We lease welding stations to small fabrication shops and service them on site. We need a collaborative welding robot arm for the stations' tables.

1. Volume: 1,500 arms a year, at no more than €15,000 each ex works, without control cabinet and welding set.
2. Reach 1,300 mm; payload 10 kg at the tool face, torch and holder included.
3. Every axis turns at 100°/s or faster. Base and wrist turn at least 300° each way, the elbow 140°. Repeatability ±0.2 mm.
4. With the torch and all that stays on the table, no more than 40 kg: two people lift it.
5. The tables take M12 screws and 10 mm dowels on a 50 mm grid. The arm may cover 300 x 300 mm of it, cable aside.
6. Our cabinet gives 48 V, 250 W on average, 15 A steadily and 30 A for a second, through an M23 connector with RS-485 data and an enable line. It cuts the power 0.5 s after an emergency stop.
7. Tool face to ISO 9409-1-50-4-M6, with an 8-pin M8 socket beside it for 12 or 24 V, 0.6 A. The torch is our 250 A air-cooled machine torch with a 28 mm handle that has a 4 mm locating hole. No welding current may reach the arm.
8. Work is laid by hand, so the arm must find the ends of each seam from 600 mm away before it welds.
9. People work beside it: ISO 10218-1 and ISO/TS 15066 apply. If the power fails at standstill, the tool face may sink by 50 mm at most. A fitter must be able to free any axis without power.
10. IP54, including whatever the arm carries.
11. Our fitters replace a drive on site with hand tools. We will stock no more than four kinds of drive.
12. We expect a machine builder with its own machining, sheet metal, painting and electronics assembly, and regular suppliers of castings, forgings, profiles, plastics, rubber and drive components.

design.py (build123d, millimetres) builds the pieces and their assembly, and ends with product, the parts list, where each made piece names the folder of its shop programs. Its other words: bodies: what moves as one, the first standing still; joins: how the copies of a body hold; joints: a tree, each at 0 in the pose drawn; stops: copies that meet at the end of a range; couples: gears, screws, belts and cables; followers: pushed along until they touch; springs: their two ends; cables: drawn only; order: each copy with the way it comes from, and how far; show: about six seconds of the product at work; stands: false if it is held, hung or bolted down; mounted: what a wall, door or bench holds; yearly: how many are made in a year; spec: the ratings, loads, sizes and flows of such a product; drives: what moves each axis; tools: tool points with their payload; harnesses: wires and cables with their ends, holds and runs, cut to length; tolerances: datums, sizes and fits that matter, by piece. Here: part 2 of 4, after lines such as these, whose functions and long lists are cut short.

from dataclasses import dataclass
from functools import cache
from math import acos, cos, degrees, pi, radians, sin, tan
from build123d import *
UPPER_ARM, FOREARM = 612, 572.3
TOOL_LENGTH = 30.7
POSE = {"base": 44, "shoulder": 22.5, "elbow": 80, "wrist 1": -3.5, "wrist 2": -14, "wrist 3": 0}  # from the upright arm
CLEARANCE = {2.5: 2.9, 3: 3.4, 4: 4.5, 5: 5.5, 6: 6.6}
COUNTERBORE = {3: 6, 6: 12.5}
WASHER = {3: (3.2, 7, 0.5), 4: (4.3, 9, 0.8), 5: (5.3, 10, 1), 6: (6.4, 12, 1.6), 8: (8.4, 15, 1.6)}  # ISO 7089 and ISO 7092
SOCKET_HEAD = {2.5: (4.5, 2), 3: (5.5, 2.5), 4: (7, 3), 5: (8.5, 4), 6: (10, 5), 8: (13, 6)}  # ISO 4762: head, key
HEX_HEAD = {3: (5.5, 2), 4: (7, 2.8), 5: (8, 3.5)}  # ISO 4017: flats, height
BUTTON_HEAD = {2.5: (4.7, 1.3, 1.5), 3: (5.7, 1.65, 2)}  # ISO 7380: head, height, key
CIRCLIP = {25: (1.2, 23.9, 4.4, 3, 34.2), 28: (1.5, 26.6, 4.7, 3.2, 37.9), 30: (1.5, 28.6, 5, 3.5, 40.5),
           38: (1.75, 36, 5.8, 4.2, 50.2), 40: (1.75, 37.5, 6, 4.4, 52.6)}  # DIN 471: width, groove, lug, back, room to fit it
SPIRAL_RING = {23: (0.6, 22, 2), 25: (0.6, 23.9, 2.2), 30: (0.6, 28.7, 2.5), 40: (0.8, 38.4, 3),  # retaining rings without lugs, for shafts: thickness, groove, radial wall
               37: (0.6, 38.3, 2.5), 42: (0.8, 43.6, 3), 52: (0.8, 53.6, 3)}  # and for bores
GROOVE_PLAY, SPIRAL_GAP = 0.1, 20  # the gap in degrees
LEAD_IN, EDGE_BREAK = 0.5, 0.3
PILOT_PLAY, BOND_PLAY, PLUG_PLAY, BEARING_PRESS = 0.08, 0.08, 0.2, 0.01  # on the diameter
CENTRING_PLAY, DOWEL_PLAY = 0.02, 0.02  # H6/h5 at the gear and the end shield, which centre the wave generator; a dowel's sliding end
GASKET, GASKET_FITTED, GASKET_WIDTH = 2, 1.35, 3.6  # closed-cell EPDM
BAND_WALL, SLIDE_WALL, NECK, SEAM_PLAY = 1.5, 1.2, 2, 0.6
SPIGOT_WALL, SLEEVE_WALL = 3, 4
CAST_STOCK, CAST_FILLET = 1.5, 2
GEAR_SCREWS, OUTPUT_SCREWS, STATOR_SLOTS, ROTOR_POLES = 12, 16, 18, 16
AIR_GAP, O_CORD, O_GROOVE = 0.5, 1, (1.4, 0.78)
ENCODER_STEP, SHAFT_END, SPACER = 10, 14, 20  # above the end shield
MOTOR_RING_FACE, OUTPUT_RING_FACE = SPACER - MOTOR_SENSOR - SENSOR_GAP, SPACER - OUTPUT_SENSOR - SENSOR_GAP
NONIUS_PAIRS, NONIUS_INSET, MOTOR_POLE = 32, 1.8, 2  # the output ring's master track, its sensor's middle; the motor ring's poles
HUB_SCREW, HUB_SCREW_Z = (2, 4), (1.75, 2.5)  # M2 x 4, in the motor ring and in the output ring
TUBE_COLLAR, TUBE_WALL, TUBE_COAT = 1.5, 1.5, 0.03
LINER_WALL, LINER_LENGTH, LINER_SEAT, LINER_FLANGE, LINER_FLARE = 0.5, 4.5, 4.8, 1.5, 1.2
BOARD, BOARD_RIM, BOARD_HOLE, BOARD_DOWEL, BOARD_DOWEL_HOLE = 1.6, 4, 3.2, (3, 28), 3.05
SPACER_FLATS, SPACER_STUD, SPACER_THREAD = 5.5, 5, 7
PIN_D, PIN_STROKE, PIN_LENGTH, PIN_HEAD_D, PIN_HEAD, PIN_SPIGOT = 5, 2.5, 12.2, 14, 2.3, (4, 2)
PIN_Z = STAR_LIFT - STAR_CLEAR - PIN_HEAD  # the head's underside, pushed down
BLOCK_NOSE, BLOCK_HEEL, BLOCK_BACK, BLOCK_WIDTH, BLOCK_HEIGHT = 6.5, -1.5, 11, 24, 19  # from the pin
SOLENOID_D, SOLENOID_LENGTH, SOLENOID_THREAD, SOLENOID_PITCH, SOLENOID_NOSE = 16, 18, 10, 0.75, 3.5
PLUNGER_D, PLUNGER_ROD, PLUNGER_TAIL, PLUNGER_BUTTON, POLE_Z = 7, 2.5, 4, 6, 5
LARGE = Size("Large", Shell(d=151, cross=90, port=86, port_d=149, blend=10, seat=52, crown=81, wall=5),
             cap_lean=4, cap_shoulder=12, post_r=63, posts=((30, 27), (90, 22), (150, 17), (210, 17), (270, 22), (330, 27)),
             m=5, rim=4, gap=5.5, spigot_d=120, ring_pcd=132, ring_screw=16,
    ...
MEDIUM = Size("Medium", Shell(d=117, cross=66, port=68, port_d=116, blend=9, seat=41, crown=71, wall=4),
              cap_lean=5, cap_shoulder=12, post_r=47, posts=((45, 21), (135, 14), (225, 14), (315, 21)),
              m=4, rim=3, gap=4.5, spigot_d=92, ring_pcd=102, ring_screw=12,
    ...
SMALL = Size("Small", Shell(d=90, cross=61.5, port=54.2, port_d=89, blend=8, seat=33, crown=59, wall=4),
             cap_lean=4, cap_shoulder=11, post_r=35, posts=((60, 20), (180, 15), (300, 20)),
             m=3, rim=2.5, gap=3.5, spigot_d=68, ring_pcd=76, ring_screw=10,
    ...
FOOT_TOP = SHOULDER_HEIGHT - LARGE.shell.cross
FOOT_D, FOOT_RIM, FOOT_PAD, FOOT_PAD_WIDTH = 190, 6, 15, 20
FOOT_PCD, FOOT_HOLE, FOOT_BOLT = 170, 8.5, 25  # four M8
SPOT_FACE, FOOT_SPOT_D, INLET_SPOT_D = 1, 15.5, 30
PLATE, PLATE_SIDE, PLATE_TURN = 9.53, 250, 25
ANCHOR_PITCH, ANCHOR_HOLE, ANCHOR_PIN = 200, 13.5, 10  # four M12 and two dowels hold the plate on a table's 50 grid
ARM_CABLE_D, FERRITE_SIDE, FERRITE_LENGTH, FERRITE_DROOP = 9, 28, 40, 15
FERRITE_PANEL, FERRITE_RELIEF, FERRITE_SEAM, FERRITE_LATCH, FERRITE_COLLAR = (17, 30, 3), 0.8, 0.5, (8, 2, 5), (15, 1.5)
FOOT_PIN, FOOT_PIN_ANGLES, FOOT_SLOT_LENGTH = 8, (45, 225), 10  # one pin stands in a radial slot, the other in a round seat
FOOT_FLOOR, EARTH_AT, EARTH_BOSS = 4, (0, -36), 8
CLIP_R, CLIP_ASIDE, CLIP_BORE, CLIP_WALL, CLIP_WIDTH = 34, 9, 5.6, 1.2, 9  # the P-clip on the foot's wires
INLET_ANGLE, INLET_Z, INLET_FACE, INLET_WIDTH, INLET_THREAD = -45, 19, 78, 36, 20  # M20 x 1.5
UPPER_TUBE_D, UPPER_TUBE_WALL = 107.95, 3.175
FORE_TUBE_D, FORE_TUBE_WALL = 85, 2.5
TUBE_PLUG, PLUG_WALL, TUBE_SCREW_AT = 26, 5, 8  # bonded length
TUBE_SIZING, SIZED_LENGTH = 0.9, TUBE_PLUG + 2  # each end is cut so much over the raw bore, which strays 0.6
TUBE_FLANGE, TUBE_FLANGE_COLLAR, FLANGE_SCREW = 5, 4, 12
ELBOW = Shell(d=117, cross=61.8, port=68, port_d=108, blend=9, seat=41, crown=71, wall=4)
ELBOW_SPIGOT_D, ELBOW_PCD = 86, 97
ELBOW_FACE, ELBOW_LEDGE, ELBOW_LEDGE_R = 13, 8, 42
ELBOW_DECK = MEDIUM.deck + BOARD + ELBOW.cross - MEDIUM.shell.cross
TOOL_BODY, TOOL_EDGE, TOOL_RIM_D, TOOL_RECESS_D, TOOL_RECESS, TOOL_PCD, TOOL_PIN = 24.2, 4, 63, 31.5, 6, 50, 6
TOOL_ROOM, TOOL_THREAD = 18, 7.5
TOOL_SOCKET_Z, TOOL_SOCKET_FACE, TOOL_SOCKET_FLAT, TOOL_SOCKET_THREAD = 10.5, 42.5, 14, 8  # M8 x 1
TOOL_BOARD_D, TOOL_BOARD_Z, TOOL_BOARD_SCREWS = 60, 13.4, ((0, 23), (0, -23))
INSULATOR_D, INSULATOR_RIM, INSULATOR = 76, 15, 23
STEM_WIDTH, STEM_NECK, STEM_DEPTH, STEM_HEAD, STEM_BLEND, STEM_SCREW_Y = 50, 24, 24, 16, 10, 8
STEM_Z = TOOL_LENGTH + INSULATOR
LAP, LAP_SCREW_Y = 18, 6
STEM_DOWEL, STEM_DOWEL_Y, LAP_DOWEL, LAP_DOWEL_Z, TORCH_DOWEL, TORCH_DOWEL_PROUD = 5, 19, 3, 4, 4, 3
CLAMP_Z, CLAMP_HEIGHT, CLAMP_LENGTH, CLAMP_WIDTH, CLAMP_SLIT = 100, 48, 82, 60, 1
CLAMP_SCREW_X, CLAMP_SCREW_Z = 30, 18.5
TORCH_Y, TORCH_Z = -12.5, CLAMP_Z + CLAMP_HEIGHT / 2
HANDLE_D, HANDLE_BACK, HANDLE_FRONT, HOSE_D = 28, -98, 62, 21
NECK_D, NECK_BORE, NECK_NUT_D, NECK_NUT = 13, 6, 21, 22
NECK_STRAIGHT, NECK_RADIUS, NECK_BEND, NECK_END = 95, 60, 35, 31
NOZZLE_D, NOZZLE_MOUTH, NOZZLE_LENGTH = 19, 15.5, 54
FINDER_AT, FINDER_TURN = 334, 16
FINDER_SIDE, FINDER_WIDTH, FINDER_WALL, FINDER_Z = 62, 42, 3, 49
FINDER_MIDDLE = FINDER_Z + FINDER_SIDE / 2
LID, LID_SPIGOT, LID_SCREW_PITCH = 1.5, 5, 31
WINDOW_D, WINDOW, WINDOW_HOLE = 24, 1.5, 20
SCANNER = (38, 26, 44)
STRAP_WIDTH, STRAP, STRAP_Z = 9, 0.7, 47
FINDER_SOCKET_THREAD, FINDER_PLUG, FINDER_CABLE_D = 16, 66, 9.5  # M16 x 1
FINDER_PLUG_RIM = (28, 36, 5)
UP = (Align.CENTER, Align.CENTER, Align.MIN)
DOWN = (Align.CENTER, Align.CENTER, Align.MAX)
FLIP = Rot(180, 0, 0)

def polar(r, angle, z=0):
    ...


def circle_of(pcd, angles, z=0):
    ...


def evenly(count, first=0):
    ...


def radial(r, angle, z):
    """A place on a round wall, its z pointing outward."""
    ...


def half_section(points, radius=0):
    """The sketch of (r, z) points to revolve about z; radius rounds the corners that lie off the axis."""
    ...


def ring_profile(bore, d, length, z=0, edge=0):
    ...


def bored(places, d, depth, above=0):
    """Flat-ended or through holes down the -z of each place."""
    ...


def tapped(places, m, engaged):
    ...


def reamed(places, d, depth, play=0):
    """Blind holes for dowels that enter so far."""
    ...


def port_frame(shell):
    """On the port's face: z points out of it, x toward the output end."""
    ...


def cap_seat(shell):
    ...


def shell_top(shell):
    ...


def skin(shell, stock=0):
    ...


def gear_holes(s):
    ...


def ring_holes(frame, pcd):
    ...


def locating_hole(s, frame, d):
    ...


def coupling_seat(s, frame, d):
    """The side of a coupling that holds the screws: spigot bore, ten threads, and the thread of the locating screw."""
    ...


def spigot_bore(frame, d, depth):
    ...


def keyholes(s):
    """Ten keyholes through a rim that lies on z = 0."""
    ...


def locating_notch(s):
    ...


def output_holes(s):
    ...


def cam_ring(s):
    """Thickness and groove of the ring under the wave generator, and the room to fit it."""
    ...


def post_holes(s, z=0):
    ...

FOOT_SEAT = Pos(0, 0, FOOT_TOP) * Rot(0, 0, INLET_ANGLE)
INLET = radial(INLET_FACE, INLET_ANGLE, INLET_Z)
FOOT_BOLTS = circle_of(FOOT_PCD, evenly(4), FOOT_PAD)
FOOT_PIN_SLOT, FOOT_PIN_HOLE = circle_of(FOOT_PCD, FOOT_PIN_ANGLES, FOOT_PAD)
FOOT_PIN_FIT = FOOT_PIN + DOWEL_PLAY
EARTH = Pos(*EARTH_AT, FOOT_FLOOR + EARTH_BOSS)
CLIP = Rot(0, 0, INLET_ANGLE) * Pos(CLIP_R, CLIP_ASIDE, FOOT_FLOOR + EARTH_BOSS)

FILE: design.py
def foot_casting(stock=0):
    """Drafted from its underside; stock lies on the faces that are machined."""
    r, room_r, top = LARGE.r, LARGE.spigot_d / 2 - 2, FOOT_TOP + stock
    with BuildPart() as part:
        revolve(half_section([(0, -stock), (FOOT_D / 2 + stock / 20, -stock), (FOOT_D / 2 - FOOT_RIM / 20, FOOT_RIM), (r + 3, FOOT_PAD - 3),
                              (r + 0.6, FOOT_PAD - 0.5), (r - stock / 40, top), (0, top)]), Axis.Z)
        with BuildSketch(Plane(Rot(0, 0, INLET_ANGLE) * Pos(INLET_FACE + 15, 0, 3))):  # the flange steps down under the plug
            Rectangle(32, INLET_WIDTH - 4)
        extrude(amount=FOOT_PAD, taper=-3, mode=Mode.SUBTRACT)
        with BuildSketch(Plane(Rot(0, 0, INLET_ANGLE) * Pos(INLET_FACE - 5.5, 0, 1))):
            RectangleRounded(15, INLET_WIDTH, 3)
        extrude(amount=FOOT_TOP - 2, taper=2)
        with BuildSketch(Plane.XY.offset(1)):
            with PolarLocations(FOOT_PCD / 2 - 4, 4):
                SlotOverall(26, FOOT_PAD_WIDTH)
        extrude(amount=FOOT_PAD - 1 + SPOT_FACE, taper=3)
        revolve(half_section([(0, FOOT_FLOOR), (room_r - 1.5, FOOT_FLOOR), (room_r + 0.3, FOOT_TOP + 8), (0, FOOT_TOP + 8)], 3), Axis.Z, mode=Mode.SUBTRACT)
        with Locations(*[p * Pos(0, 0, -EARTH_BOSS) for p in (EARTH, CLIP)]):
            Cone(8, 6, EARTH_BOSS, align=UP)
    return part.part


@cache
def make_foot():
    with BuildPart() as part:
        add(foot_casting())
        coupling_seat(LARGE, FOOT_SEAT, LARGE.shell.d)
        bored(FOOT_BOLTS, FOOT_HOLE, FOOT_PAD)
        bored([FOOT_PIN_HOLE], FOOT_PIN_FIT, FOOT_PAD)
        with BuildSketch(Plane(FOOT_PIN_SLOT)):
            SlotOverall(FOOT_SLOT_LENGTH, FOOT_PIN_FIT)
        extrude(amount=-FOOT_PAD, mode=Mode.SUBTRACT)
        bored(FOOT_BOLTS, FOOT_SPOT_D, 0, above=2 * SPOT_FACE)
        bored([INLET], INLET_SPOT_D, 0, above=5)
        bored([INLET], INLET_THREAD, 25)
        tapped([EARTH, CLIP], 4, 6)
    return part.part


PLATE_THREADS, PLATE_PINS = circle_of(FOOT_PCD, evenly(4, -PLATE_TURN), PLATE), circle_of(FOOT_PCD, [a - PLATE_TURN for a in FOOT_PIN_ANGLES], PLATE)
ANCHOR_HOLES = [Pos(i * ANCHOR_PITCH / 2, k * ANCHOR_PITCH / 2, PLATE) for i in (1, -1) for k in (1, -1)]
ANCHOR_PINS = [Pos(i * ANCHOR_PITCH / 2, i * ANCHOR_PITCH / 4, PLATE) for i in (1, -1)]


def plate_outline():
    with BuildSketch() as sketch:
        RectangleRounded(PLATE_SIDE, PLATE_SIDE, 3)
    return sketch.sketch


@cache
def make_base_plate():
    with BuildPart() as part:
        extrude(plate_outline(), PLATE)
        bored(PLATE_THREADS, 8, PLATE)
        bored(PLATE_PINS, FOOT_PIN, PLATE)
        bored(ANCHOR_HOLES, ANCHOR_HOLE, PLATE)
        bored(ANCHOR_PINS, ANCHOR_PIN, PLATE)
    return part.part


# ================================================================ elbow counterpart
ELBOW_SEAT = FLIP  # its coupling faces the elbow joint


@cache
def elbow_room():
    r, mouth_r, top = ELBOW.d / 2 - ELBOW.wall, MEDIUM.spigot_d / 2 - 2, shell_top(ELBOW)
    port_r, neck_r, flange = ELBOW.port_d / 2 - ELBOW.wall - 1, ELBOW_SPIGOT_D / 2 - 2, -ELBOW_FACE
    with BuildPart() as part:
        with Locations(port_frame(ELBOW) * Pos(0, 0, 5)):
            Cylinder(neck_r, ELBOW.port, align=DOWN)
        with Locations(port_frame(ELBOW) * Pos(0, 0, flange)):
            Cylinder(port_r, ELBOW.port + flange - 5, align=DOWN)
        revolve(half_section([(0, -8), (mouth_r, -8), (mouth_r, ELBOW_FACE), (r, ELBOW_FACE), (r, top), (0, top)], CAST_FILLET), Axis.Z)
        with BuildSketch(Plane.XY.offset(ELBOW_DECK + CAST_STOCK)):  # four lugs carry the cap's posts
            with Locations(*[p * Pos(10, 0) for p in post_holes(MEDIUM)]):
                SlotCenterToCenter(20, 2 * (MEDIUM.post_r - ELBOW_LEDGE_R))
        extrude(amount=-ELBOW_LEDGE - CAST_STOCK, mode=Mode.SUBTRACT)
    return part.part


@cache
def make_elbow_counterpart():
    with BuildPart() as part:
        add(skin(ELBOW))
        add(elbow_room(), mode=Mode.SUBTRACT)
        coupling_seat(MEDIUM, ELBOW_SEAT, ELBOW.d)
        spigot_bore(port_frame(ELBOW), ELBOW_SPIGOT_D, MEDIUM.spigot + 0.5)
        tapped(ring_holes(port_frame(ELBOW), ELBOW_PCD), 4, FLANGE_SCREW - TUBE_FLANGE)
        bored(post_holes(MEDIUM, ELBOW_DECK), 8, 0, above=3)
        bored(post_holes(MEDIUM, ELBOW_DECK), 3, ELBOW_LEDGE)
    return part.part


# ================================================================ arm tubes and their ends
def sized_bore(tube_d, wall):
    return tube_d - 2 * wall + TUBE_SIZING


def plug_profile(tube_d, wall, z):
    """The end of a fitting that is bonded into a tube which starts at z."""
    r = (sized_bore(tube_d, wall) - PLUG_PLAY) / 2
    return [(r, z), (r, z + TUBE_PLUG, 1), (round(r - PLUG_WALL), z + TUBE_PLUG, 1)]


def tube_screw(tube_d, z):
    return radial(tube_d / 2, 0, z + TUBE_SCREW_AT)


BOLTED_END = TUBE_FLANGE + TUBE_FLANGE_COLLAR  # face to tube


def keyhole_end(s):
    return s.start_z + NECK + 1.5  # face to tube


def bolted_fitting_profile(d, thickness, spigot_d, spigot, tube_d, wall):
    plug, spigot_r, mouth_r = plug_profile(tube_d, wall, BOLTED_END), (spigot_d - PILOT_PLAY) / 2, spigot_d / 2 - SPIGOT_WALL
    return [(plug[-1][0], 0, 1), (mouth_r, 0), (mouth_r, -spigot, EDGE_BREAK), (spigot_r, -spigot, LEAD_IN), (spigot_r, 0), (d / 2, 0, EDGE_BREAK),
            (d / 2, thickness, 1), (tube_d / 2 + 1, thickness, 1), (tube_d / 2 + 1, BOLTED_END, 0.8), *plug]


def keyhole_fitting_profile(s, tube_d, wall):
    """The screw heads lie in a groove behind the rim, which slide ring and band cover."""
    plug, spigot_r, mouth_r = plug_profile(tube_d, wall, keyhole_end(s)), (s.spigot_d - PILOT_PLAY) / 2, s.spigot_d / 2 - SPIGOT_WALL
    groove_r, neck_r, waist_r = fitting_groove_r(s), s.r - BAND_WALL, fitting_groove_r(s) - 5
    return [(waist_r, 0, 1), (mouth_r, 0), (mouth_r, -s.spigot, EDGE_BREAK), (spigot_r, -s.spigot, LEAD_IN), (spigot_r, 0), (s.r, 0, EDGE_BREAK),
            (s.r, s.rim), (groove_r, s.rim), (groove_r, s.start_z), (neck_r, s.start_z), (neck_r, s.start_z + NECK), (s.r, s.start_z + NECK),
            (s.r, keyhole_end(s), 0.8), *plug, (plug[-1][0], keyhole_end(s) + 5), (waist_r, keyhole_end(s) + 5, 1)]


def fitting_groove_r(s):
    return s.spigot_d / 2 - 1


SHOULDER_FITTING = bolted_fitting_profile(LARGE.shell.port_d, LARGE.rim, LARGE.spigot_d, LARGE.spigot, UPPER_TUBE_D, UPPER_TUBE_WALL)
ELBOW_FITTING = keyhole_fitting_profile(MEDIUM, UPPER_TUBE_D, UPPER_TUBE_WALL)
FOREARM_FITTING = bolted_fitting_profile(ELBOW.port_d, TUBE_FLANGE, ELBOW_SPIGOT_D, MEDIUM.spigot, FORE_TUBE_D, FORE_TUBE_WALL)
WRIST_FITTING = keyhole_fitting_profile(SMALL, FORE_TUBE_D, FORE_TUBE_WALL)
UPPER_TUBE_LENGTH = UPPER_ARM - LARGE.shell.port - MEDIUM.shell.port - BOLTED_END - keyhole_end(MEDIUM)
FORE_TUBE_LENGTH = FOREARM - ELBOW.port - SMALL.shell.port - BOLTED_END - keyhole_end(SMALL)


@cache
def make_shoulder_fitting():
    with BuildPart() as part:
        revolve(half_section(SHOULDER_FITTING), Axis.Z)
        bored(ring_holes(FLIP, LARGE.ring_pcd), CLEARANCE[5], LARGE.rim)
        locating_notch(LARGE)
        bored([tube_screw(UPPER_TUBE_D, BOLTED_END)], 4, 9)
    return part.part


@cache
def make_elbow_fitting():
    with BuildPart() as part:
        revolve(half_section(ELBOW_FITTING), Axis.Z)
        keyholes(MEDIUM)
        locating_notch(MEDIUM)
        bored([tube_screw(UPPER_TUBE_D, keyhole_end(MEDIUM))], 4, 9)
    return part.part


@cache
def make_forearm_fitting():
    with BuildPart() as part:
        revolve(half_section(FOREARM_FITTING), Axis.Z)
        bored(ring_holes(FLIP, ELBOW_PCD), CLEARANCE[4], TUBE_FLANGE)
        bored([tube_screw(FORE_TUBE_D, BOLTED_END)], 4, 9)
    return part.part


@cache
def make_wrist_fitting():
    with BuildPart() as part:
        revolve(half_section(WRIST_FITTING), Axis.Z)
        keyholes(SMALL)
        locating_notch(SMALL)
        bored([tube_screw(FORE_TUBE_D, keyhole_end(SMALL))], 4, 9)
    return part.part


def tube_holes(d, length):
    return [radial(d / 2, 0, z) for z in (TUBE_SCREW_AT, length - TUBE_SCREW_AT)]


def arm_tube_body(d, wall, length):
    with BuildPart() as part:
        revolve(half_section(ring_profile(d - 2 * wall, d, length)), Axis.Z)
        bored([FLIP, Pos(0, 0, length)], sized_bore(d, wall), SIZED_LENGTH)
        bored(tube_holes(d, length), 4.2, 5)
    return part.part


@cache
def make_upper_tube():
    return arm_tube_body(UPPER_TUBE_D, UPPER_TUBE_WALL, UPPER_TUBE_LENGTH)


@cache
def make_forearm_tube():
    return arm_tube_body(FORE_TUBE_D, FORE_TUBE_WALL, FORE_TUBE_LENGTH)


# ================================================================ tool flange
TOOL_FLANGE = [(0, TOOL_ROOM), (SMALL.spigot_d / 2, TOOL_ROOM), (SMALL.spigot_d / 2, 0, LEAD_IN), (SMALL.r, 0, EDGE_BREAK), (SMALL.r, TOOL_BODY, TOOL_EDGE),
               (TOOL_RIM_D / 2, TOOL_BODY), (TOOL_RIM_D / 2, TOOL_LENGTH, 0.8), (TOOL_RECESS_D / 2, TOOL_LENGTH, LEAD_IN),
               (TOOL_RECESS_D / 2, TOOL_LENGTH - TOOL_RECESS), (0, TOOL_LENGTH - TOOL_RECESS)]
TOOL_THREADS = circle_of(TOOL_PCD, evenly(4, 45), TOOL_LENGTH)
TOOL_DOWEL = Pos(TOOL_PCD / 2, 0, TOOL_LENGTH)
TOOL_SOCKET = radial(TOOL_SOCKET_FACE, 0, TOOL_SOCKET_Z)
TOOL_BOARD_THREADS = [Pos(x, y, TOOL_ROOM) * FLIP for x, y in TOOL_BOARD_SCREWS]


@cache
def make_tool_flange():
    with BuildPart() as part:
        revolve(half_section(TOOL_FLANGE), Axis.Z)
        tapped(ring_holes(FLIP, SMALL.ring_pcd), SMALL.m, SMALL.ring_engaged)
        bored([locating_hole(SMALL, FLIP, SMALL.shell.d)], SMALL.m, 12)
        tapped(TOOL_THREADS, 6, TOOL_THREAD - 0.5)
        reamed([TOOL_DOWEL], TOOL_PIN, TOOL_PIN)
        with Locations(*TOOL_THREADS, TOOL_DOWEL):
            Cone(TOOL_PIN / 2, TOOL_PIN / 2 + LEAD_IN, LEAD_IN, align=DOWN, mode=Mode.SUBTRACT)
        tapped(TOOL_BOARD_THREADS, 3, 5.4)
        with Locations(TOOL_SOCKET):
            Box(TOOL_SOCKET_FLAT, SMALL.shell.d, SMALL.r, align=UP, mode=Mode.SUBTRACT)
        bored([TOOL_SOCKET], TOOL_SOCKET_THREAD, 11)
    return part.part


# ================================================================ torch holder
INSULATOR_PROFILE = [(0, -4), ((TOOL_RECESS_D - 0.04) / 2, -4, LEAD_IN), ((TOOL_RECESS_D - 0.04) / 2, 0), (INSULATOR_D / 2, 0, LEAD_IN),
                     (INSULATOR_D / 2, INSULATOR, 1), (0, INSULATOR)]
INSULATOR_GRIP, STEM_GRIP = 3.5, 6  # under the screw heads, which lie deep enough to stay clear of the other side's metal
INSULATOR_SCREWS = circle_of(TOOL_PCD, evenly(4, 45), INSULATOR_GRIP)
STEM_SCREWS = [Pos(0, side * STEM_SCREW_Y, INSULATOR - STEM_GRIP) * FLIP for side in (1, -1)]
INSULATOR_DOWEL = Pos(0, TOOL_PCD / 2, 0) * FLIP
STEM_DOWELS = [Pos(0, side * STEM_DOWEL_Y) for side in (1, -1)]


@cache
def make_insulator():
    """Keeps the welding current off the arm."""
    with BuildPart() as part:
        revolve(half_section(INSULATOR_PROFILE), Axis.Z)
        bored(INSULATOR_SCREWS + STEM_SCREWS, CLEARANCE[6], STEM_GRIP)
        bored(INSULATOR_SCREWS + STEM_SCREWS, COUNTERBORE[6], 0, above=INSULATOR)
        with Locations(*circle_of(STEM_WIDTH, (90, 270), INSULATOR_RIM)):  # a rib as wide as the stem is left
            Box(INSULATOR_D, INSULATOR_D, INSULATOR, align=(Align.MIN, Align.CENTER, Align.MIN), mode=Mode.SUBTRACT)
        reamed([INSULATOR_DOWEL], TOOL_PIN, TOOL_PIN, DOWEL_PLAY)
        reamed([Pos(0, 0, INSULATOR) * p for p in STEM_DOWELS], STEM_DOWEL, STEM_DOWEL + 1, DOWEL_PLAY)
    return part.part


STEM_LENGTH = CLAMP_Z - STEM_Z
STEM_THREADS = [Pos(0, side * STEM_SCREW_Y, 0) * FLIP for side in (1, -1)]


def lap_screws(z):
    """On the plane where stem and clamp lap; z is the stem's top."""
    return [Pos(0, side * LAP_SCREW_Y, z - LAP / 2) * Rot(0, -90, 0) for side in (1, -1)]


def lap_dowel(z):
    return Pos(0, 0, z - LAP_DOWEL_Z) * Rot(0, -90, 0)


def stem_outline():
    with BuildSketch() as sketch:
        Rectangle(STEM_WIDTH, STEM_HEAD, align=(Align.CENTER, Align.MIN))
        Rectangle(STEM_NECK, STEM_LENGTH, align=(Align.CENTER, Align.MIN))
        fillet([v for v in sketch.vertices().group_by(Axis.Y)[1] if abs(v.X) < STEM_WIDTH / 2 - 1], STEM_BLEND)
    return sketch.sketch


@cache
def make_torch_stem():
    with BuildPart() as part:
        extrude(Plane.YZ * stem_outline(), STEM_DEPTH / 2, both=True)
        with Locations((0, 0, STEM_LENGTH)):
            Box(STEM_DEPTH, STEM_WIDTH, LAP, align=(Align.MIN, Align.CENTER, Align.MAX), mode=Mode.SUBTRACT)
        bored(lap_screws(STEM_LENGTH), CLEARANCE[5], 0, above=STEM_DEPTH)
        bored([lap_dowel(STEM_LENGTH)], LAP_DOWEL, 0, above=STEM_DEPTH)
        tapped(STEM_THREADS, 6, 20 - STEM_GRIP)
        reamed([p * FLIP for p in STEM_DOWELS], STEM_DOWEL, STEM_DOWEL + 1)
    return part.part


def clamp_screws(y):
    return [Pos(i * CLAMP_SCREW_X, y, k * CLAMP_SCREW_Z) * Rot(90, 0, 0) for i in (1, -1) for k in (1, -1)]


def clamp_section(side):
    """The jaw on one side of the slit, about the torch's axis; the fixed jaw has the rib from which its lug is cut."""
    with BuildSketch() as sketch:
        with Locations((-TORCH_Y, 0)):
            RectangleRounded(CLAMP_WIDTH, CLAMP_HEIGHT, 1)
            with Locations((0, -CLAMP_HEIGHT / 2)):
                Rectangle(STEM_NECK, 2 * (LAP - 0.5))
        Circle(HANDLE_D / 2, mode=Mode.SUBTRACT)
        with Locations((-side * (CLAMP_WIDTH - CLAMP_SLIT) / 2, 0)):
            Rectangle(CLAMP_WIDTH, 3 * CLAMP_HEIGHT, mode=Mode.SUBTRACT)
    return sketch.sketch


CLAMP_CAP = CLAMP_WIDTH / 2 + TORCH_Y  # torch axis to the screw heads
TORCH_KEY = Pos(0, HANDLE_D / 2, 0) * Rot(90, 0, 0)  # a dowel here enters the handle, and fixes its reach and roll
TORCH_KEY_DEPTH = 3 * TORCH_DOWEL - TORCH_DOWEL_PROUD


@cache
def make_torch_clamp():
    with BuildPart() as part:
        extrude(Plane.YZ * clamp_section(1), CLAMP_LENGTH / 2, both=True)
        for x, side in ((0, Align.MAX), (STEM_DEPTH / 2, Align.MIN)):
            with Locations((x, 0, -CLAMP_HEIGHT / 2)):
                Box(CLAMP_LENGTH, 2 * CLAMP_WIDTH, LAP, align=(side, Align.CENTER, Align.MAX), mode=Mode.SUBTRACT)
        bored([Pos(0, -TORCH_Y) * p for p in lap_screws(-CLAMP_HEIGHT / 2)], 5, STEM_DEPTH / 2)
        bored([Pos(0, -TORCH_Y) * lap_dowel(-CLAMP_HEIGHT / 2)], LAP_DOWEL + DOWEL_PLAY, STEM_DEPTH / 2)
        reamed([TORCH_KEY * Pos(0, 0, LEAD_IN)], TORCH_DOWEL, TORCH_KEY_DEPTH + LEAD_IN)
        tapped(clamp_screws(CLAMP_SLIT / 2), 5, 25 - CLAMP_CAP)
    return part.part


@cache
def make_torch_clamp_cap():
    with BuildPart() as part:
        extrude(Plane.YZ * clamp_section(-1), CLAMP_LENGTH / 2, both=True)
        bored(clamp_screws(-CLAMP_CAP), CLEARANCE[5], CLAMP_CAP)
    return part.part


# ================================================================ seam finder
SADDLE_GRIP = 3
SADDLE_SCREWS = [Pos(x, side * 9, FINDER_Z - SADDLE_GRIP) * FLIP for x, side in ((-10, 1), (18, -1))]
CASE_LENGTH = FINDER_WIDTH - 2 * LID
CASE_FRONT = Pos(FINDER_SIDE / 2, 0, 0) * Rot(0, 90, 0)
CASE_BACK = Pos(-FINDER_SIDE / 2, 0, 0) * Rot(0, -90, 0)


def saddle_section():
    with BuildSketch() as sketch:
        with Locations((0, FINDER_Z)):
            Rectangle(FINDER_WIDTH, FINDER_Z / 2, align=(Align.CENTER, Align.MAX))
        Circle(FORE_TUBE_D / 2, mode=Mode.SUBTRACT)
        fillet(sketch.vertices().group_by(Axis.Y)[0], 0.5)
    return sketch.sketch


@cache
def make_finder_saddle():
    with BuildPart() as part:
        extrude(Plane.YZ * saddle_section(), FINDER_SIDE / 2, both=True)
        with Locations((0, 0, STRAP_Z)):
            Box(STRAP_WIDTH + 1, FINDER_WIDTH, FINDER_Z, align=UP, mode=Mode.SUBTRACT)
        bored(SADDLE_SCREWS, CLEARANCE[3], SADDLE_GRIP)
        bored(SADDLE_SCREWS, COUNTERBORE[3], 0, above=10)
    return part.part


def lid_screws(y, r=FINDER_SIDE / 2):
    """Two in each of the case's front, top and back walls."""
    return [Rot(0, a, 0) * Pos(side * LID_SCREW_PITCH / 2, y, r) for a in (-90, 0, 90) for side in (1, -1)]


CASE_SCREWS = [p for side in (1, -1) for p in lid_screws(side * (CASE_LENGTH - LID_SPIGOT) / 2)]


def case_section():
    with BuildSketch() as sketch:
        RectangleRounded(FINDER_SIDE, FINDER_SIDE, 2)
        RectangleRounded(FINDER_SIDE - 2 * FINDER_WALL, FINDER_SIDE - 2 * FINDER_WALL, 1, mode=Mode.SUBTRACT)
    return sketch.sketch


@cache
def make_finder_case():
    with BuildPart() as part:
        extrude(Plane.XZ * case_section(), CASE_LENGTH / 2, both=True)
        bored(CASE_SCREWS, CLEARANCE[2.5], FINDER_WALL)
        bored([Pos(0, 0, -FINDER_MIDDLE) * p for p in SADDLE_SCREWS], CLEARANCE[3], SADDLE_GRIP + FINDER_WALL)
        bored([CASE_FRONT], WINDOW_HOLE, FINDER_WALL)
        bored([CASE_FRONT], WINDOW_D, WINDOW)
        bored([CASE_BACK], FINDER_SOCKET_THREAD, FINDER_WALL)
    return part.part


LID_INSIDE = FINDER_SIDE - 2 * FINDER_WALL - 0.6  # the case is left as extruded
LID_THREADS = lid_screws(-LID_SPIGOT / 2, LID_INSIDE / 2)


@cache
def make_finder_lid():
    """y = 0 is the face that lies on the case, bedded in silicone."""
    with BuildPart() as part:
        with BuildSketch(Plane.XZ):
            RectangleRounded(FINDER_SIDE, FINDER_SIDE, 2)
        extrude(amount=-LID)
        with BuildSketch(Plane.XZ):
            RectangleRounded(LID_INSIDE, LID_INSIDE, 2)
        extrude(amount=LID_SPIGOT)
        tapped(LID_THREADS, 2.5, 8 - FINDER_WALL)
    return part.part


# ================================================================ bought: fasteners, bearings, seals
def key_socket(z, flats, depth):
    with BuildSketch(Plane.XY.offset(z)) as sketch:
        RegularPolygon(flats / 2, 6, major_radius=False)
    extrude(sketch.sketch, -depth, mode=Mode.SUBTRACT)


def hexagon(z, flats, height):
    with BuildSketch(Plane.XY.offset(z)) as sketch:
        RegularPolygon(flats / 2, 6, major_radius=False, rotation=30)
    extrude(sketch.sketch, height)


def shank(m, length):
    return [(0, -length), (m / 2, -length, 0.12 * m), (m / 2, 0)]


@cache
def make_socket_screw(m, length):
    head, key = SOCKET_HEAD[m]
    with BuildPart() as part:
        revolve(half_section([*shank(m, length), (head / 2, 0), (head / 2, m, 0.1 * m), (0, m)]), Axis.Z)
        key_socket(m, key, 0.55 * m)
    return part.part


@cache
def make_coupling_screw(s):
    """Its rolled thread keeps the washer within 0.3 of the head, so both clear the keyhole's rim; z = 0 is the washer's underside."""
    _, d, washer = WASHER[s.m]
    with BuildPart() as part:
        revolve(half_section([*shank(s.m, s.ring_screw - washer), (d / 2, 0), (d / 2, washer), (0, washer)]), Axis.Z)
        hexagon(washer, *HEX_HEAD[s.m])
    return part.part


@cache
def make_button_screw(m, length):
    head, height, key = BUTTON_HEAD[m]
    with BuildPart() as part:
        revolve(half_section([*shank(m, length), (head / 2, 0), (head / 2, height), (0, height)]), Axis.Z)
        fillet(part.edges().filter_by(GeomType.CIRCLE).sort_by(Axis.Z)[-1], 0.85 * height)
        key_socket(height, key, 0.6 * height)
    return part.part


@cache
def make_set_screw(m, length):
    with BuildPart() as part:
        revolve(half_section([*shank(m, length), (0, 0)]), Axis.Z)
        key_socket(0, m / 2, 0.4 * m)
    return part.part


@cache
def make_dowel(d, length):
    with BuildPart() as part:
        revolve(half_section([(0, 0), (d / 2, 0, 0.1 * d), (d / 2, length, 0.1 * d), (0, length)]), Axis.Z)
    return part.part

@cache
def make_ring(bore, d, length):
    """Washers, wave springs, sleeves and glass."""
    with BuildPart() as part:
        revolve(half_section(ring_profile(bore, d, length)), Axis.Z)
    return part.part


@cache
def make_spacer(length):
    with BuildPart() as part:
        revolve(half_section([*shank(3, SPACER_STUD), (0, 0)]), Axis.Z)
        hexagon(0, SPACER_FLATS, length)
        bored([Pos(0, 0, length)], 3, SPACER_THREAD)
    return part.part


@cache
def make_circlip(d):
    width, groove, lug, back, _ = CIRCLIP[d]
    r = groove / 2
    with BuildPart() as part:
        with BuildSketch():
            with Locations((-0.5, 0)):
                Circle(r + back - 0.5)
            with Locations(*[polar(r + lug / 2 - 0.2, side * 11) for side in (1, -1)]):
                Circle(lug / 2 + 0.2)
                Circle(1, mode=Mode.SUBTRACT)
            Circle(r, mode=Mode.SUBTRACT)
            Rectangle(d, 2, align=(Align.MIN, Align.CENTER), mode=Mode.SUBTRACT)
        extrude(amount=width)
    return part.part


@cache
def make_spiral_ring(bore, d, thickness):
    """One turn of flat wire."""
    with BuildPart() as part:
        revolve(half_section(ring_profile(bore, d, thickness)), Axis.Z, 360 - SPIRAL_GAP)
    return part.part


def make_shaft_ring(d):
    thickness, groove, wall = SPIRAL_RING[d]
    return make_spiral_ring(groove, groove + 2 * wall, thickness)


def make_shield_ring(s):
    thickness, groove, wall = SPIRAL_RING[s.bearing[2]]
    return make_spiral_ring(groove - 2 * wall, groove, thickness)


def ball_track(bearing, play):
    """The inner ring's outside, with the groove in which the balls run."""
    _, bore, d, width = bearing
    r, groove = (bore + 0.32 * (d - bore)) / 2 + play, width / 10
    return [(r, width / 2 - 1.5 * groove), (r - groove, width / 2 - groove), (r - groove, width / 2 + groove), (r, width / 2 + 1.5 * groove)]


@cache
def make_inner_ring(bearing):
    _, bore, _, width = bearing
    track = ball_track(bearing, 0)
    with BuildPart() as part:
        revolve(half_section([(bore / 2, 0, EDGE_BREAK), (track[0][0], 0), *track, (track[0][0], width), (bore / 2, width, EDGE_BREAK)]), Axis.Z)
    return part.part


@cache
def make_outer_ring(bearing):
    """With the balls, cage and seals, which lie a little below its faces."""
    _, bore, d, width = bearing
    track, land = ball_track(bearing, 0.04), (d - 0.32 * (d - bore)) / 2
    with BuildPart() as part:
        revolve(half_section([(track[0][0], 0.3), (land, 0.3), (land, 0), (d / 2, 0, EDGE_BREAK), (d / 2, width, EDGE_BREAK), (land, width),
                              (land, width - 0.3), (track[0][0], width - 0.3), *track[::-1]]), Axis.Z)
    return part.part


@cache
def make_lip_seal(bore, d, width):
    """Drawn as pressed in: its rubber rim is 0.2 larger when free"""
    r, wall = bore / 2, 0.8
    with BuildPart() as part:
        revolve(half_section([(r - 0.1, 0.5), (r + wall, 0.5), (r + wall + 0.4, width - 1), (d / 2 - wall, width - 1), (d / 2 - wall, 0),
                              (d / 2, 0), (d / 2, width, EDGE_BREAK), (r + 0.5, width), (r - 0.1, 1.2)]), Axis.Z)
    return part.part


@cache
def make_o_ring(bore):
    with BuildPart() as part:
        Torus((bore + O_CORD) / 2, O_CORD / 2)
    return part.part


# ================================================================ bought: strain wave gear, in the joint's frame
def o_ring_bores(s):
    """In the circular spline's face and in the flexspline's brim."""
    return s.pitch_d + 3, s.race_d + 3


def o_groove(bore, z):
    middle = bore + O_CORD
    revolve(half_section(ring_profile(middle - O_GROOVE[0], middle + O_GROOVE[0], O_GROOVE[1], z)), Axis.Z, mode=Mode.SUBTRACT)


def raceway(s, play):
    """The vee in which the crossed rollers run."""
    r, middle, vee = s.race_d / 2 + play, (s.race_z + s.seat_z - s.brim) / 2, s.m / 2
    return [(r, middle - vee), (r + vee, middle), (r, middle + vee)]


@cache
def make_circular_spline(s):
    with BuildPart() as part:
        revolve(half_section(ring_profile(s.pitch_d + 0.2, s.spline_d - CENTRING_PLAY, s.spline_w, s.gear_z, LEAD_IN)), Axis.Z)
        bored([p * FLIP for p in output_holes(s)], CLEARANCE[s.m], s.race_z)
        o_groove(o_ring_bores(s)[0], s.gear_z)
    return part.part


@cache
def make_roller_inner_ring(s):
    bore_r, r, top = s.pitch_d / 2 + 2, s.race_d / 2, s.seat_z - s.brim - 1
    with BuildPart() as part:
        revolve(half_section([(bore_r, s.race_z), (r, s.race_z), *raceway(s, 0), (r, top), (bore_r, top)]), Axis.Z)
        bored([p * FLIP for p in output_holes(s)], s.m, s.out_screw + 1.5)
    return part.part


@cache
def make_roller_outer_ring(s):
    inside, r, top = s.race_d / 2 + 0.04, (s.gear_d - CENTRING_PLAY) / 2, s.seat_z - s.brim
    with BuildPart() as part:
        revolve(half_section([(inside, s.race_z + 1), (r, s.race_z + 1, LEAD_IN), (r, top), (inside, top), *raceway(s, 0.04)[::-1]]), Axis.Z)
        bored(gear_holes(s), CLEARANCE[s.m], 0, above=s.gear_length)
    return part.part


FLEX_WALL = 0.5  # over the teeth, which aren't drawn


@cache
def make_flexspline(s):
    r, brim_r, brim_z = s.pitch_d / 2, (s.gear_d - CENTRING_PLAY) / 2, s.seat_z - s.brim
    with BuildPart() as part:
        revolve(half_section([(r - FLEX_WALL, s.gear_z + 0.8), (r, s.gear_z + 0.8), (r, brim_z, 1), (brim_r, brim_z), (brim_r, s.seat_z, LEAD_IN),
                              (s.race_d / 2, s.seat_z), (s.race_d / 2, brim_z + FLEX_WALL), (r - FLEX_WALL, brim_z + FLEX_WALL, 1.3)]), Axis.Z)
        bored(gear_holes(s), CLEARANCE[s.m], 0, above=s.brim)
        o_groove(o_ring_bores(s)[1], s.seat_z - O_GROOVE[1])
    return part.part


@cache
def make_wave_generator(s):
    r, start, hub_r = s.pitch_d / 2 - FLEX_WALL - 0.05, s.gear_z + 1, round(cam_ring(s)[2] / 2 + 1)
    with BuildPart() as part:
        revolve(half_section([(0, s.cam_z), (hub_r, s.cam_z), (hub_r, start), (r, start, EDGE_BREAK), (r, s.race_z + 1, EDGE_BREAK),
                              (s.cam_bore / 2 + 3, s.race_z + 1), (s.cam_bore / 2 + 3, s.cam_top), (0, s.cam_top)]), Axis.Z)
        with BuildSketch():
            Circle(s.cam_bore / 2)
            Rectangle(s.cam_flats + 0.04, s.cam_bore + 1, mode=Mode.INTERSECT)
        extrude(amount=s.cam_top, mode=Mode.SUBTRACT)
        chamfer(part.faces().sort_by(Axis.Z)[-1].inner_wires()[0].edges(), EDGE_BREAK)
    return part.part


# ================================================================ bought: motor, encoders, solenoid
@cache
def make_stator(s):
    """The laminated stack stands on z = 0; a coil sits on each tooth."""
    bore_r, yoke_r = s.stator_bore / 2, s.stator_d / 2 - 3
    half = 180 / STATOR_SLOTS - 1
    with BuildPart() as part:
        revolve(half_section(ring_profile(s.stator_bore, s.stator_d - BOND_PLAY, s.stack, edge=EDGE_BREAK)), Axis.Z)
        with BuildSketch(Plane.XY.offset(-s.winding)):
            with PolarLocations(0, STATOR_SLOTS):
                Polygon(polar(bore_r + 1.5, -half), polar(yoke_r, -half), polar(yoke_r, half), polar(bore_r + 1.5, half), align=None)
        extrude(amount=s.stack + 2 * s.winding)
        with PolarLocations(bore_r, STATOR_SLOTS, start_angle=180 / STATOR_SLOTS):
            Box(2.4, 1.5, s.stack, align=UP, mode=Mode.SUBTRACT)
    return part.part


@cache
def make_rotor(s):
    r = s.stator_bore / 2 - AIR_GAP
    with BuildPart() as part:
        revolve(half_section(ring_profile(s.rotor_bore, 2 * r, s.stack, edge=EDGE_BREAK)), Axis.Z)
        with PolarLocations(r, ROTOR_POLES):  # between the magnets
            Box(4, 1.5, s.stack, align=UP, mode=Mode.SUBTRACT)
    return part.part


def encoder_tracks(s):
    """Radii of the two sensors. The output ring has a master and a nonius track, the motor ring one track and an index.
    The field of poles so short dies away within a pole's width, so neither sensor feels the other's ring."""
    return round(NONIUS_PAIRS * s.pole / pi - NONIUS_INSET, 1), round(s.motor_pairs * MOTOR_POLE / pi, 1)


def hub_screws(s):
    """The tips of the set screws of motor ring and output ring, each in its ring's frame."""
    return radial((s.shaft_d - 1 - CENTRING_PLAY) / 2, 180, HUB_SCREW_Z[0]), radial((s.tube_d - TUBE_COAT) / 2, 180, HUB_SCREW_Z[1])


@cache
def make_motor_encoder_ring(s):
    """Its rim reaches round the output ring, so that both tracks face the board; a hole in it lets a key reach that ring's screw."""
    r, web, top = s.encoder_r, SHAFT_END - ENCODER_STEP - 0.5, MOTOR_RING_FACE - ENCODER_STEP
    with BuildPart() as part:
        revolve(half_section([((s.shaft_d - 1) / 2, 0, 0.2), (r, 0, EDGE_BREAK), (r, top), (r - 4, top), (r - 4, web), ((s.shaft_d - 1) / 2, web)]), Axis.Z)
        bored(hub_screws(s)[:1], HUB_SCREW[0], 1, above=r)
        bored([radial(r, 0, SHAFT_END - ENCODER_STEP + HUB_SCREW_Z[1])], HUB_SCREW[0], 5)
    return part.part


@cache
def make_output_encoder_ring(s):
    bore_r, r, top = s.tube_d / 2, encoder_tracks(s)[0] + 2 * NONIUS_INSET, OUTPUT_RING_FACE - SHAFT_END
    with BuildPart() as part:
        revolve(half_section([(bore_r, 0), (bore_r + 0.9, 0), (bore_r + 0.9, 0.5), (r, 0.5), (r, top), (bore_r, top)]), Axis.Z)
        bored(hub_screws(s)[1:], HUB_SCREW[0], 1, above=r)
    return part.part


@cache
def make_tube_liner(s):
    """Keeps the wires off a mouth of the cable tube. Its bore is the tube's, which the bus plugs pass; z = 0 is the tube's end."""
    r = s.tube_d / 2 - TUBE_WALL
    with BuildPart() as part:
        revolve(half_section([(r, -LINER_LENGTH), (r + LINER_WALL, -LINER_LENGTH, 0.2), (r + LINER_WALL, 0), (s.tube_d / 2 - 0.1, 0),
                              (s.tube_d / 2 - 0.1, LINER_FLANGE), (r, LINER_FLANGE)]), Axis.Z)
        fillet(part.faces().sort_by(Axis.Z)[-1].inner_wires()[0].edges(), LINER_FLARE)
    return part.part


@cache
def make_brake_solenoid():
    """z = 0 is the shoulder that seats on the block."""
    rod, room, tail, lid = PLUNGER_ROD / 2 + 0.03, PLUNGER_D / 2 + 0.03, PLUNGER_TAIL / 2 + 0.1, SOLENOID_LENGTH - 1
    with BuildPart() as part:
        revolve(half_section([(rod, -SOLENOID_NOSE), (SOLENOID_THREAD / 2, -SOLENOID_NOSE, LEAD_IN), (SOLENOID_THREAD / 2, 0), (SOLENOID_D / 2, 0),
                              (SOLENOID_D / 2, SOLENOID_LENGTH, LEAD_IN), (tail, SOLENOID_LENGTH), (tail, lid), (room, lid), (room, POLE_Z), (rod, POLE_Z)]), Axis.Z)
    return part.part


@cache
def make_brake_plunger():
    """The solenoid's soft iron armature, with its brass shim, push rod and button; drawn pulled in."""
    tip, back, button = PIN_Z + PIN_LENGTH - BLOCK_HEIGHT, SOLENOID_LENGTH - 1 - PIN_STROKE, SOLENOID_LENGTH + 0.5
    with BuildPart() as part:
        revolve(half_section([(0, tip), (PLUNGER_ROD / 2, tip, EDGE_BREAK), (PLUNGER_ROD / 2, POLE_Z), (PLUNGER_D / 2, POLE_Z), (PLUNGER_D / 2, back),
                              (PLUNGER_TAIL / 2, back), (PLUNGER_TAIL / 2, button), (PLUNGER_BUTTON / 2, button),
                              (PLUNGER_BUTTON / 2, button + 1.5, LEAD_IN), (0, button + 1.5)]), Axis.Z)
    return part.part


@cache
def make_wire_clip():
    """On its screw's axis; the wires run along x."""
    r = CLIP_BORE / 2 + CLIP_WALL
    with BuildPart() as part:
        with BuildSketch(Plane.YZ):
            with Locations((-CLIP_ASIDE, 0)):
                Rectangle(CLIP_ASIDE + CLIP_WIDTH / 2, 2 * CLIP_WALL, align=(Align.MIN, Align.MIN))
            with Locations((-CLIP_ASIDE, r)):
                Circle(r)
                Circle(CLIP_BORE / 2, mode=Mode.SUBTRACT)
        extrude(amount=CLIP_WIDTH / 2, both=True)
        bored([Pos(0, 0, 2 * CLIP_WALL)], CLEARANCE[4], 2 * CLIP_WALL)
    return part.part


# ================================================================ bought: sockets and plugs; z = 0 is the panel's face
@cache
def make_panel_socket(thread, depth, flats, nut, nose_d, nose):
    with BuildPart() as part:
        revolve(half_section([(0, -depth), (thread / 2, -depth, LEAD_IN), (thread / 2, 0), (nose_d / 2, 0.1), (nose_d / 2, nose, LEAD_IN), (0, nose)]), Axis.Z)
        hexagon(0, flats, nut)
    return part.part


BASE_SOCKET = (INLET_THREAD, 12, 25, 5, 23, 18)  # M23
TOOL_PORT = (TOOL_SOCKET_THREAD, 8, 10, 2.5, 8, 8)  # M8, eight pins
FINDER_SOCKET = (FINDER_SOCKET_THREAD, 6, 20, 3, 16, 12)  # M16
BASE_PLUG_END = 92


@cache
def make_base_plug():
    nut, nose_d, nose = BASE_SOCKET[3:]
    with BuildPart() as part:
        revolve(half_section([(0, nose), (nose_d / 2, nose), (nose_d / 2, nut + 2), (14.5, nut + 2, 1), (14.5, 30, 1), (12, 30), (12, 33), (13.5, 33, 1),
                              (13.5, 60, 2), (9, 60), (9, 66), (11, 66), (11, BASE_PLUG_END, 4), (0, BASE_PLUG_END)]), Axis.Z)
        with Locations((0, 0, 12)):  # the coupling nut's grip
            with PolarLocations(15, 12):
                Cylinder(1.5, 14, align=UP, mode=Mode.SUBTRACT)
        hexagon(68, 23, 12)
    return part.part


@cache
def make_ferrite():
    """Two shells with sunk panels, latched along their seam, and a collar round the cable at each end."""
    half, middle, (collar_d, collar) = FERRITE_SIDE / 2, FERRITE_LENGTH / 2, FERRITE_COLLAR
    with BuildPart() as part:
        Box(FERRITE_SIDE, FERRITE_SIDE, FERRITE_LENGTH, align=UP)
        fillet(part.edges(), 4)
        with BuildSketch(Plane.YZ.offset(half), Plane.YZ.offset(-half)):
            with Locations((0, middle)):
                RectangleRounded(*FERRITE_PANEL)
        extrude(amount=FERRITE_RELIEF, both=True, mode=Mode.SUBTRACT)
        with Locations((0, half, middle), (0, -half, middle)):
            Box(FERRITE_SEAM, 2 * FERRITE_RELIEF, FERRITE_LENGTH, mode=Mode.SUBTRACT)
        with Locations((0, half, middle / 2), (0, half, 1.5 * middle)):
            Box(*FERRITE_LATCH)
        with Locations((0, 0, middle)):
            Cylinder(collar_d / 2, FERRITE_LENGTH + 2 * collar)
        bored([Pos(0, 0, FERRITE_LENGTH)], ARM_CABLE_D, FERRITE_LENGTH + collar, above=collar)
    return part.part


@cache
def make_socket_cap():
    nut, nose_d, nose = TOOL_PORT[3:]
    with BuildPart() as part:
        revolve(half_section([(0, nose + 0.5), (nose_d / 2, nose + 0.5), (nose_d / 2, nut), (5.2, nut), (5.2, nose + 2.5), (0, nose + 2.5)]), Axis.Z)
        fillet(part.edges().filter_by(GeomType.CIRCLE).sort_by(Axis.Z)[-1], 2.5)
    return part.part


@cache
def make_finder_plug():
    nut, nose_d, nose = FINDER_SOCKET[3:]
    with BuildPart() as part:
        for z, deep, wide in ((nut + 1, 24, 32), (FINDER_PLUG - 26, 24, 32), (FINDER_PLUG, 17, 27)):
            with BuildSketch(Plane.XY.offset(z)):
                RectangleRounded(deep, wide, 6)
        loft(ruled=True)
        with BuildSketch(Plane.XY.offset(nut + 1)):  # the rim round the hood's foot
            RectangleRounded(*FINDER_PLUG_RIM)
        extrude(amount=nut)
        with Locations(Pos(8, 5, FINDER_PLUG - 10) * Rot(0, 90, 0)):  # the hood's clamping screw
            Cylinder(5, 5, align=UP)
            with Locations((0, 0, 3)):
                Cylinder(2.5, 2, align=UP, mode=Mode.SUBTRACT)
        bored([Pos(0, 0, nose)], nose_d, nose)
    return part.part


# ================================================================ bought: seam finder's head and strap
SCANNER_X = 5  # its middle, ahead of the case's


@cache
def make_scanner():
    """Stands on z = 0 and looks along +x."""
    with BuildPart() as part:
        with Locations((SCANNER_X, 0, 0)):
            Box(*SCANNER, align=UP)
        with Locations(Pos(SCANNER_X + SCANNER[0] / 2, 0, FINDER_SIDE / 2 - FINDER_WALL) * Rot(0, 90, 0)):
            Cylinder(9, 3, align=UP)
        bored([Pos(p.position.X, p.position.Y) * FLIP for p in SADDLE_SCREWS], 3, 7.5)
    return part.part


@cache
def make_strap():
    r, corner = FORE_TUBE_D / 2, Vector(FINDER_WIDTH / 2, STRAP_Z)
    touch = corner.normalized().rotate(Axis.Z, -degrees(acos(r / corner.length))) * r
    with BuildPart() as part:
        with BuildSketch(mode=Mode.PRIVATE) as held:
            with BuildLine():
                Polyline(touch, corner, (-corner.X, corner.Y), (-touch.X, touch.Y))
                ThreePointArc((-touch.X, touch.Y), (0, -r), touch)
            make_face()
        with BuildSketch(Plane.YZ):
            add(held.sketch)
            offset(amount=STRAP)
            add(held.sketch, mode=Mode.SUBTRACT)
        extrude(amount=STRAP_WIDTH / 2, both=True)
        with Locations(Rot(-128, 0, 0) * Pos(0, 0, r + 0.3)):
            Box(12, 18, 9, align=UP)
            with Locations(Pos(0, 8, 4.8) * Rot(-90, 0, 0)):
                Cylinder(3.5, 22, align=UP)
    return part.part


# ================================================================ bought: MIG torch, along z from the clamp's middle
TORCH_TIP = Pos(NECK_RADIUS, 0, HANDLE_FRONT + NECK_STRAIGHT) * Rot(0, NECK_BEND, 0) * Pos(-NECK_RADIUS, 0, NECK_END)


@cache
def make_torch_handle():
    r = HANDLE_D / 2
    with BuildPart() as part:
        revolve(half_section([(NECK_BORE / 2, HANDLE_BACK), (r, HANDLE_BACK, 3), (r, HANDLE_FRONT, 3), (NECK_BORE / 2, HANDLE_FRONT)]), Axis.Z)
        for k in range(5):  # ribs of the hose support
            revolve(half_section(ring_profile(HANDLE_D - 2, HANDLE_D + 1, 3, HANDLE_BACK + 12 + 8 * k)), Axis.Z, mode=Mode.SUBTRACT)
        bored([radial(r, 270, 0)], TORCH_DOWEL + DOWEL_PLAY, TORCH_DOWEL_PROUD + 0.5)
    return part.part


@cache
def make_torch_neck():
    with BuildPart() as part:
        revolve(half_section(ring_profile(NECK_BORE, NECK_D, NECK_STRAIGHT, HANDLE_FRONT)), Axis.Z)
        revolve(part.faces().sort_by(Axis.Z)[-1], Axis((NECK_RADIUS, 0, HANDLE_FRONT + NECK_STRAIGHT), (0, 1, 0)), NECK_BEND)
        with BuildSketch(Plane(TORCH_TIP)):
            Circle(NECK_D / 2)
            Circle(NECK_BORE / 2, mode=Mode.SUBTRACT)
        extrude(amount=-NECK_END)
        revolve(half_section(ring_profile(NECK_BORE + 2, NECK_NUT_D, NECK_NUT, HANDLE_FRONT, 1.5)), Axis.Z)
    return part.part


@cache
def make_gas_diffuser():
    with BuildPart() as part:
        revolve(half_section([(NECK_BORE / 2, 0), (8, 0), (8, 12), (5.5, 12), (5.5, 28), (4, 28), (4, 20), (NECK_BORE / 2, 20)]), Axis.Z)
        bored([radial(6, a, 16) for a in evenly(6)], 2, 4)
    return part.part


@cache
def make_contact_tip():
    with BuildPart() as part:
        revolve(half_section([(0.6, 20), (4, 20), (4, 28), (5, 28), (5, 44), (2.5, NOZZLE_LENGTH - 1), (0.6, NOZZLE_LENGTH - 1)]), Axis.Z)
    return part.part


@cache
def make_gas_nozzle():
    with BuildPart() as part:
        revolve(half_section([(8, 0), (NOZZLE_D / 2, 0, LEAD_IN), (NOZZLE_D / 2, 36), (NOZZLE_MOUTH / 2, NOZZLE_LENGTH), (NOZZLE_MOUTH / 2 - 1.2, NOZZLE_LENGTH), (8, 36)]), Axis.Z)
    return part.part


# ================================================================ where everything lies
FOOT = Pos(0, 0, PLATE)
FERRITE = FOOT * INLET * Pos(1, 0, BASE_PLUG_END + 8) * Rot(0, FERRITE_DROOP, 0)
BASE = FOOT * Pos(0, 0, FOOT_TOP) * Rot(0, 0, POSE["base"])
SHOULDER = BASE * port_frame(LARGE.shell) * Rot(0, 0, 180 - POSE["shoulder"])
ELBOW_JOINT = SHOULDER * Pos(UPPER_ARM, 0, LARGE.shell.cross - MEDIUM.shell.cross) * Rot(0, 0, 180)
COUNTERPART = ELBOW_JOINT * Rot(0, 0, 180 - POSE["elbow"]) * FLIP
WRIST_1 = COUNTERPART * Pos(FOREARM, 0, ELBOW.cross - SMALL.shell.cross) * Rot(0, 0, 180)
WRIST_2 = WRIST_1 * Rot(0, 0, 180 + POSE["wrist 1"]) * port_frame(SMALL.shell).inverse()
WRIST_3 = WRIST_2 * Rot(0, 0, 90 + POSE["wrist 2"]) * port_frame(SMALL.shell).inverse()
TOOL = WRIST_3 * Rot(0, 0, POSE["wrist 3"]) * Rot(0, 180, 0)
FLANGE = TOOL * Rot(0, 0, 90)
SHOULDER_PORT, ELBOW_PORT = SHOULDER * port_frame(LARGE.shell), ELBOW_JOINT * port_frame(MEDIUM.shell)
FOREARM_PORT, WRIST_PORT = COUNTERPART * port_frame(ELBOW), WRIST_1 * port_frame(SMALL.shell)
ON_FLANGE = TOOL * Pos(0, 0, TOOL_LENGTH)
CLAMP = TOOL * Pos(0, TORCH_Y, TORCH_Z)
TORCH = CLAMP * Rot(0, 90, 180)
TOOL_BOARD = FLANGE * Pos(0, 0, TOOL_BOARD_Z + BOARD) * FLIP
FINDER = COUNTERPART * Pos(FINDER_AT, 0, ELBOW.cross) * Rot(FINDER_TURN, 0, 0)
CASE = FINDER * Pos(0, 0, FINDER_MIDDLE)


def up(*heights):
    return [Pos(0, 0, z) for z in heights]


def post_lengths(s):
    """The cap's posts grow toward the port, as its crown does."""
    lengths = sorted({length for _, length in s.posts})
    return dict(zip(("short post", "long post") if len(lengths) == 2 else ("short post", "middle post", "long post"), lengths))


def posts(s, role, z):
    return circle_of(2 * s.post_r, [a for a, length in s.posts if length == post_lengths(s)[role]], z)


def gasket_place(shell):
    return cap_seat(shell).location * Pos(0, 0, (GASKET_FITTED - GASKET) / 2)
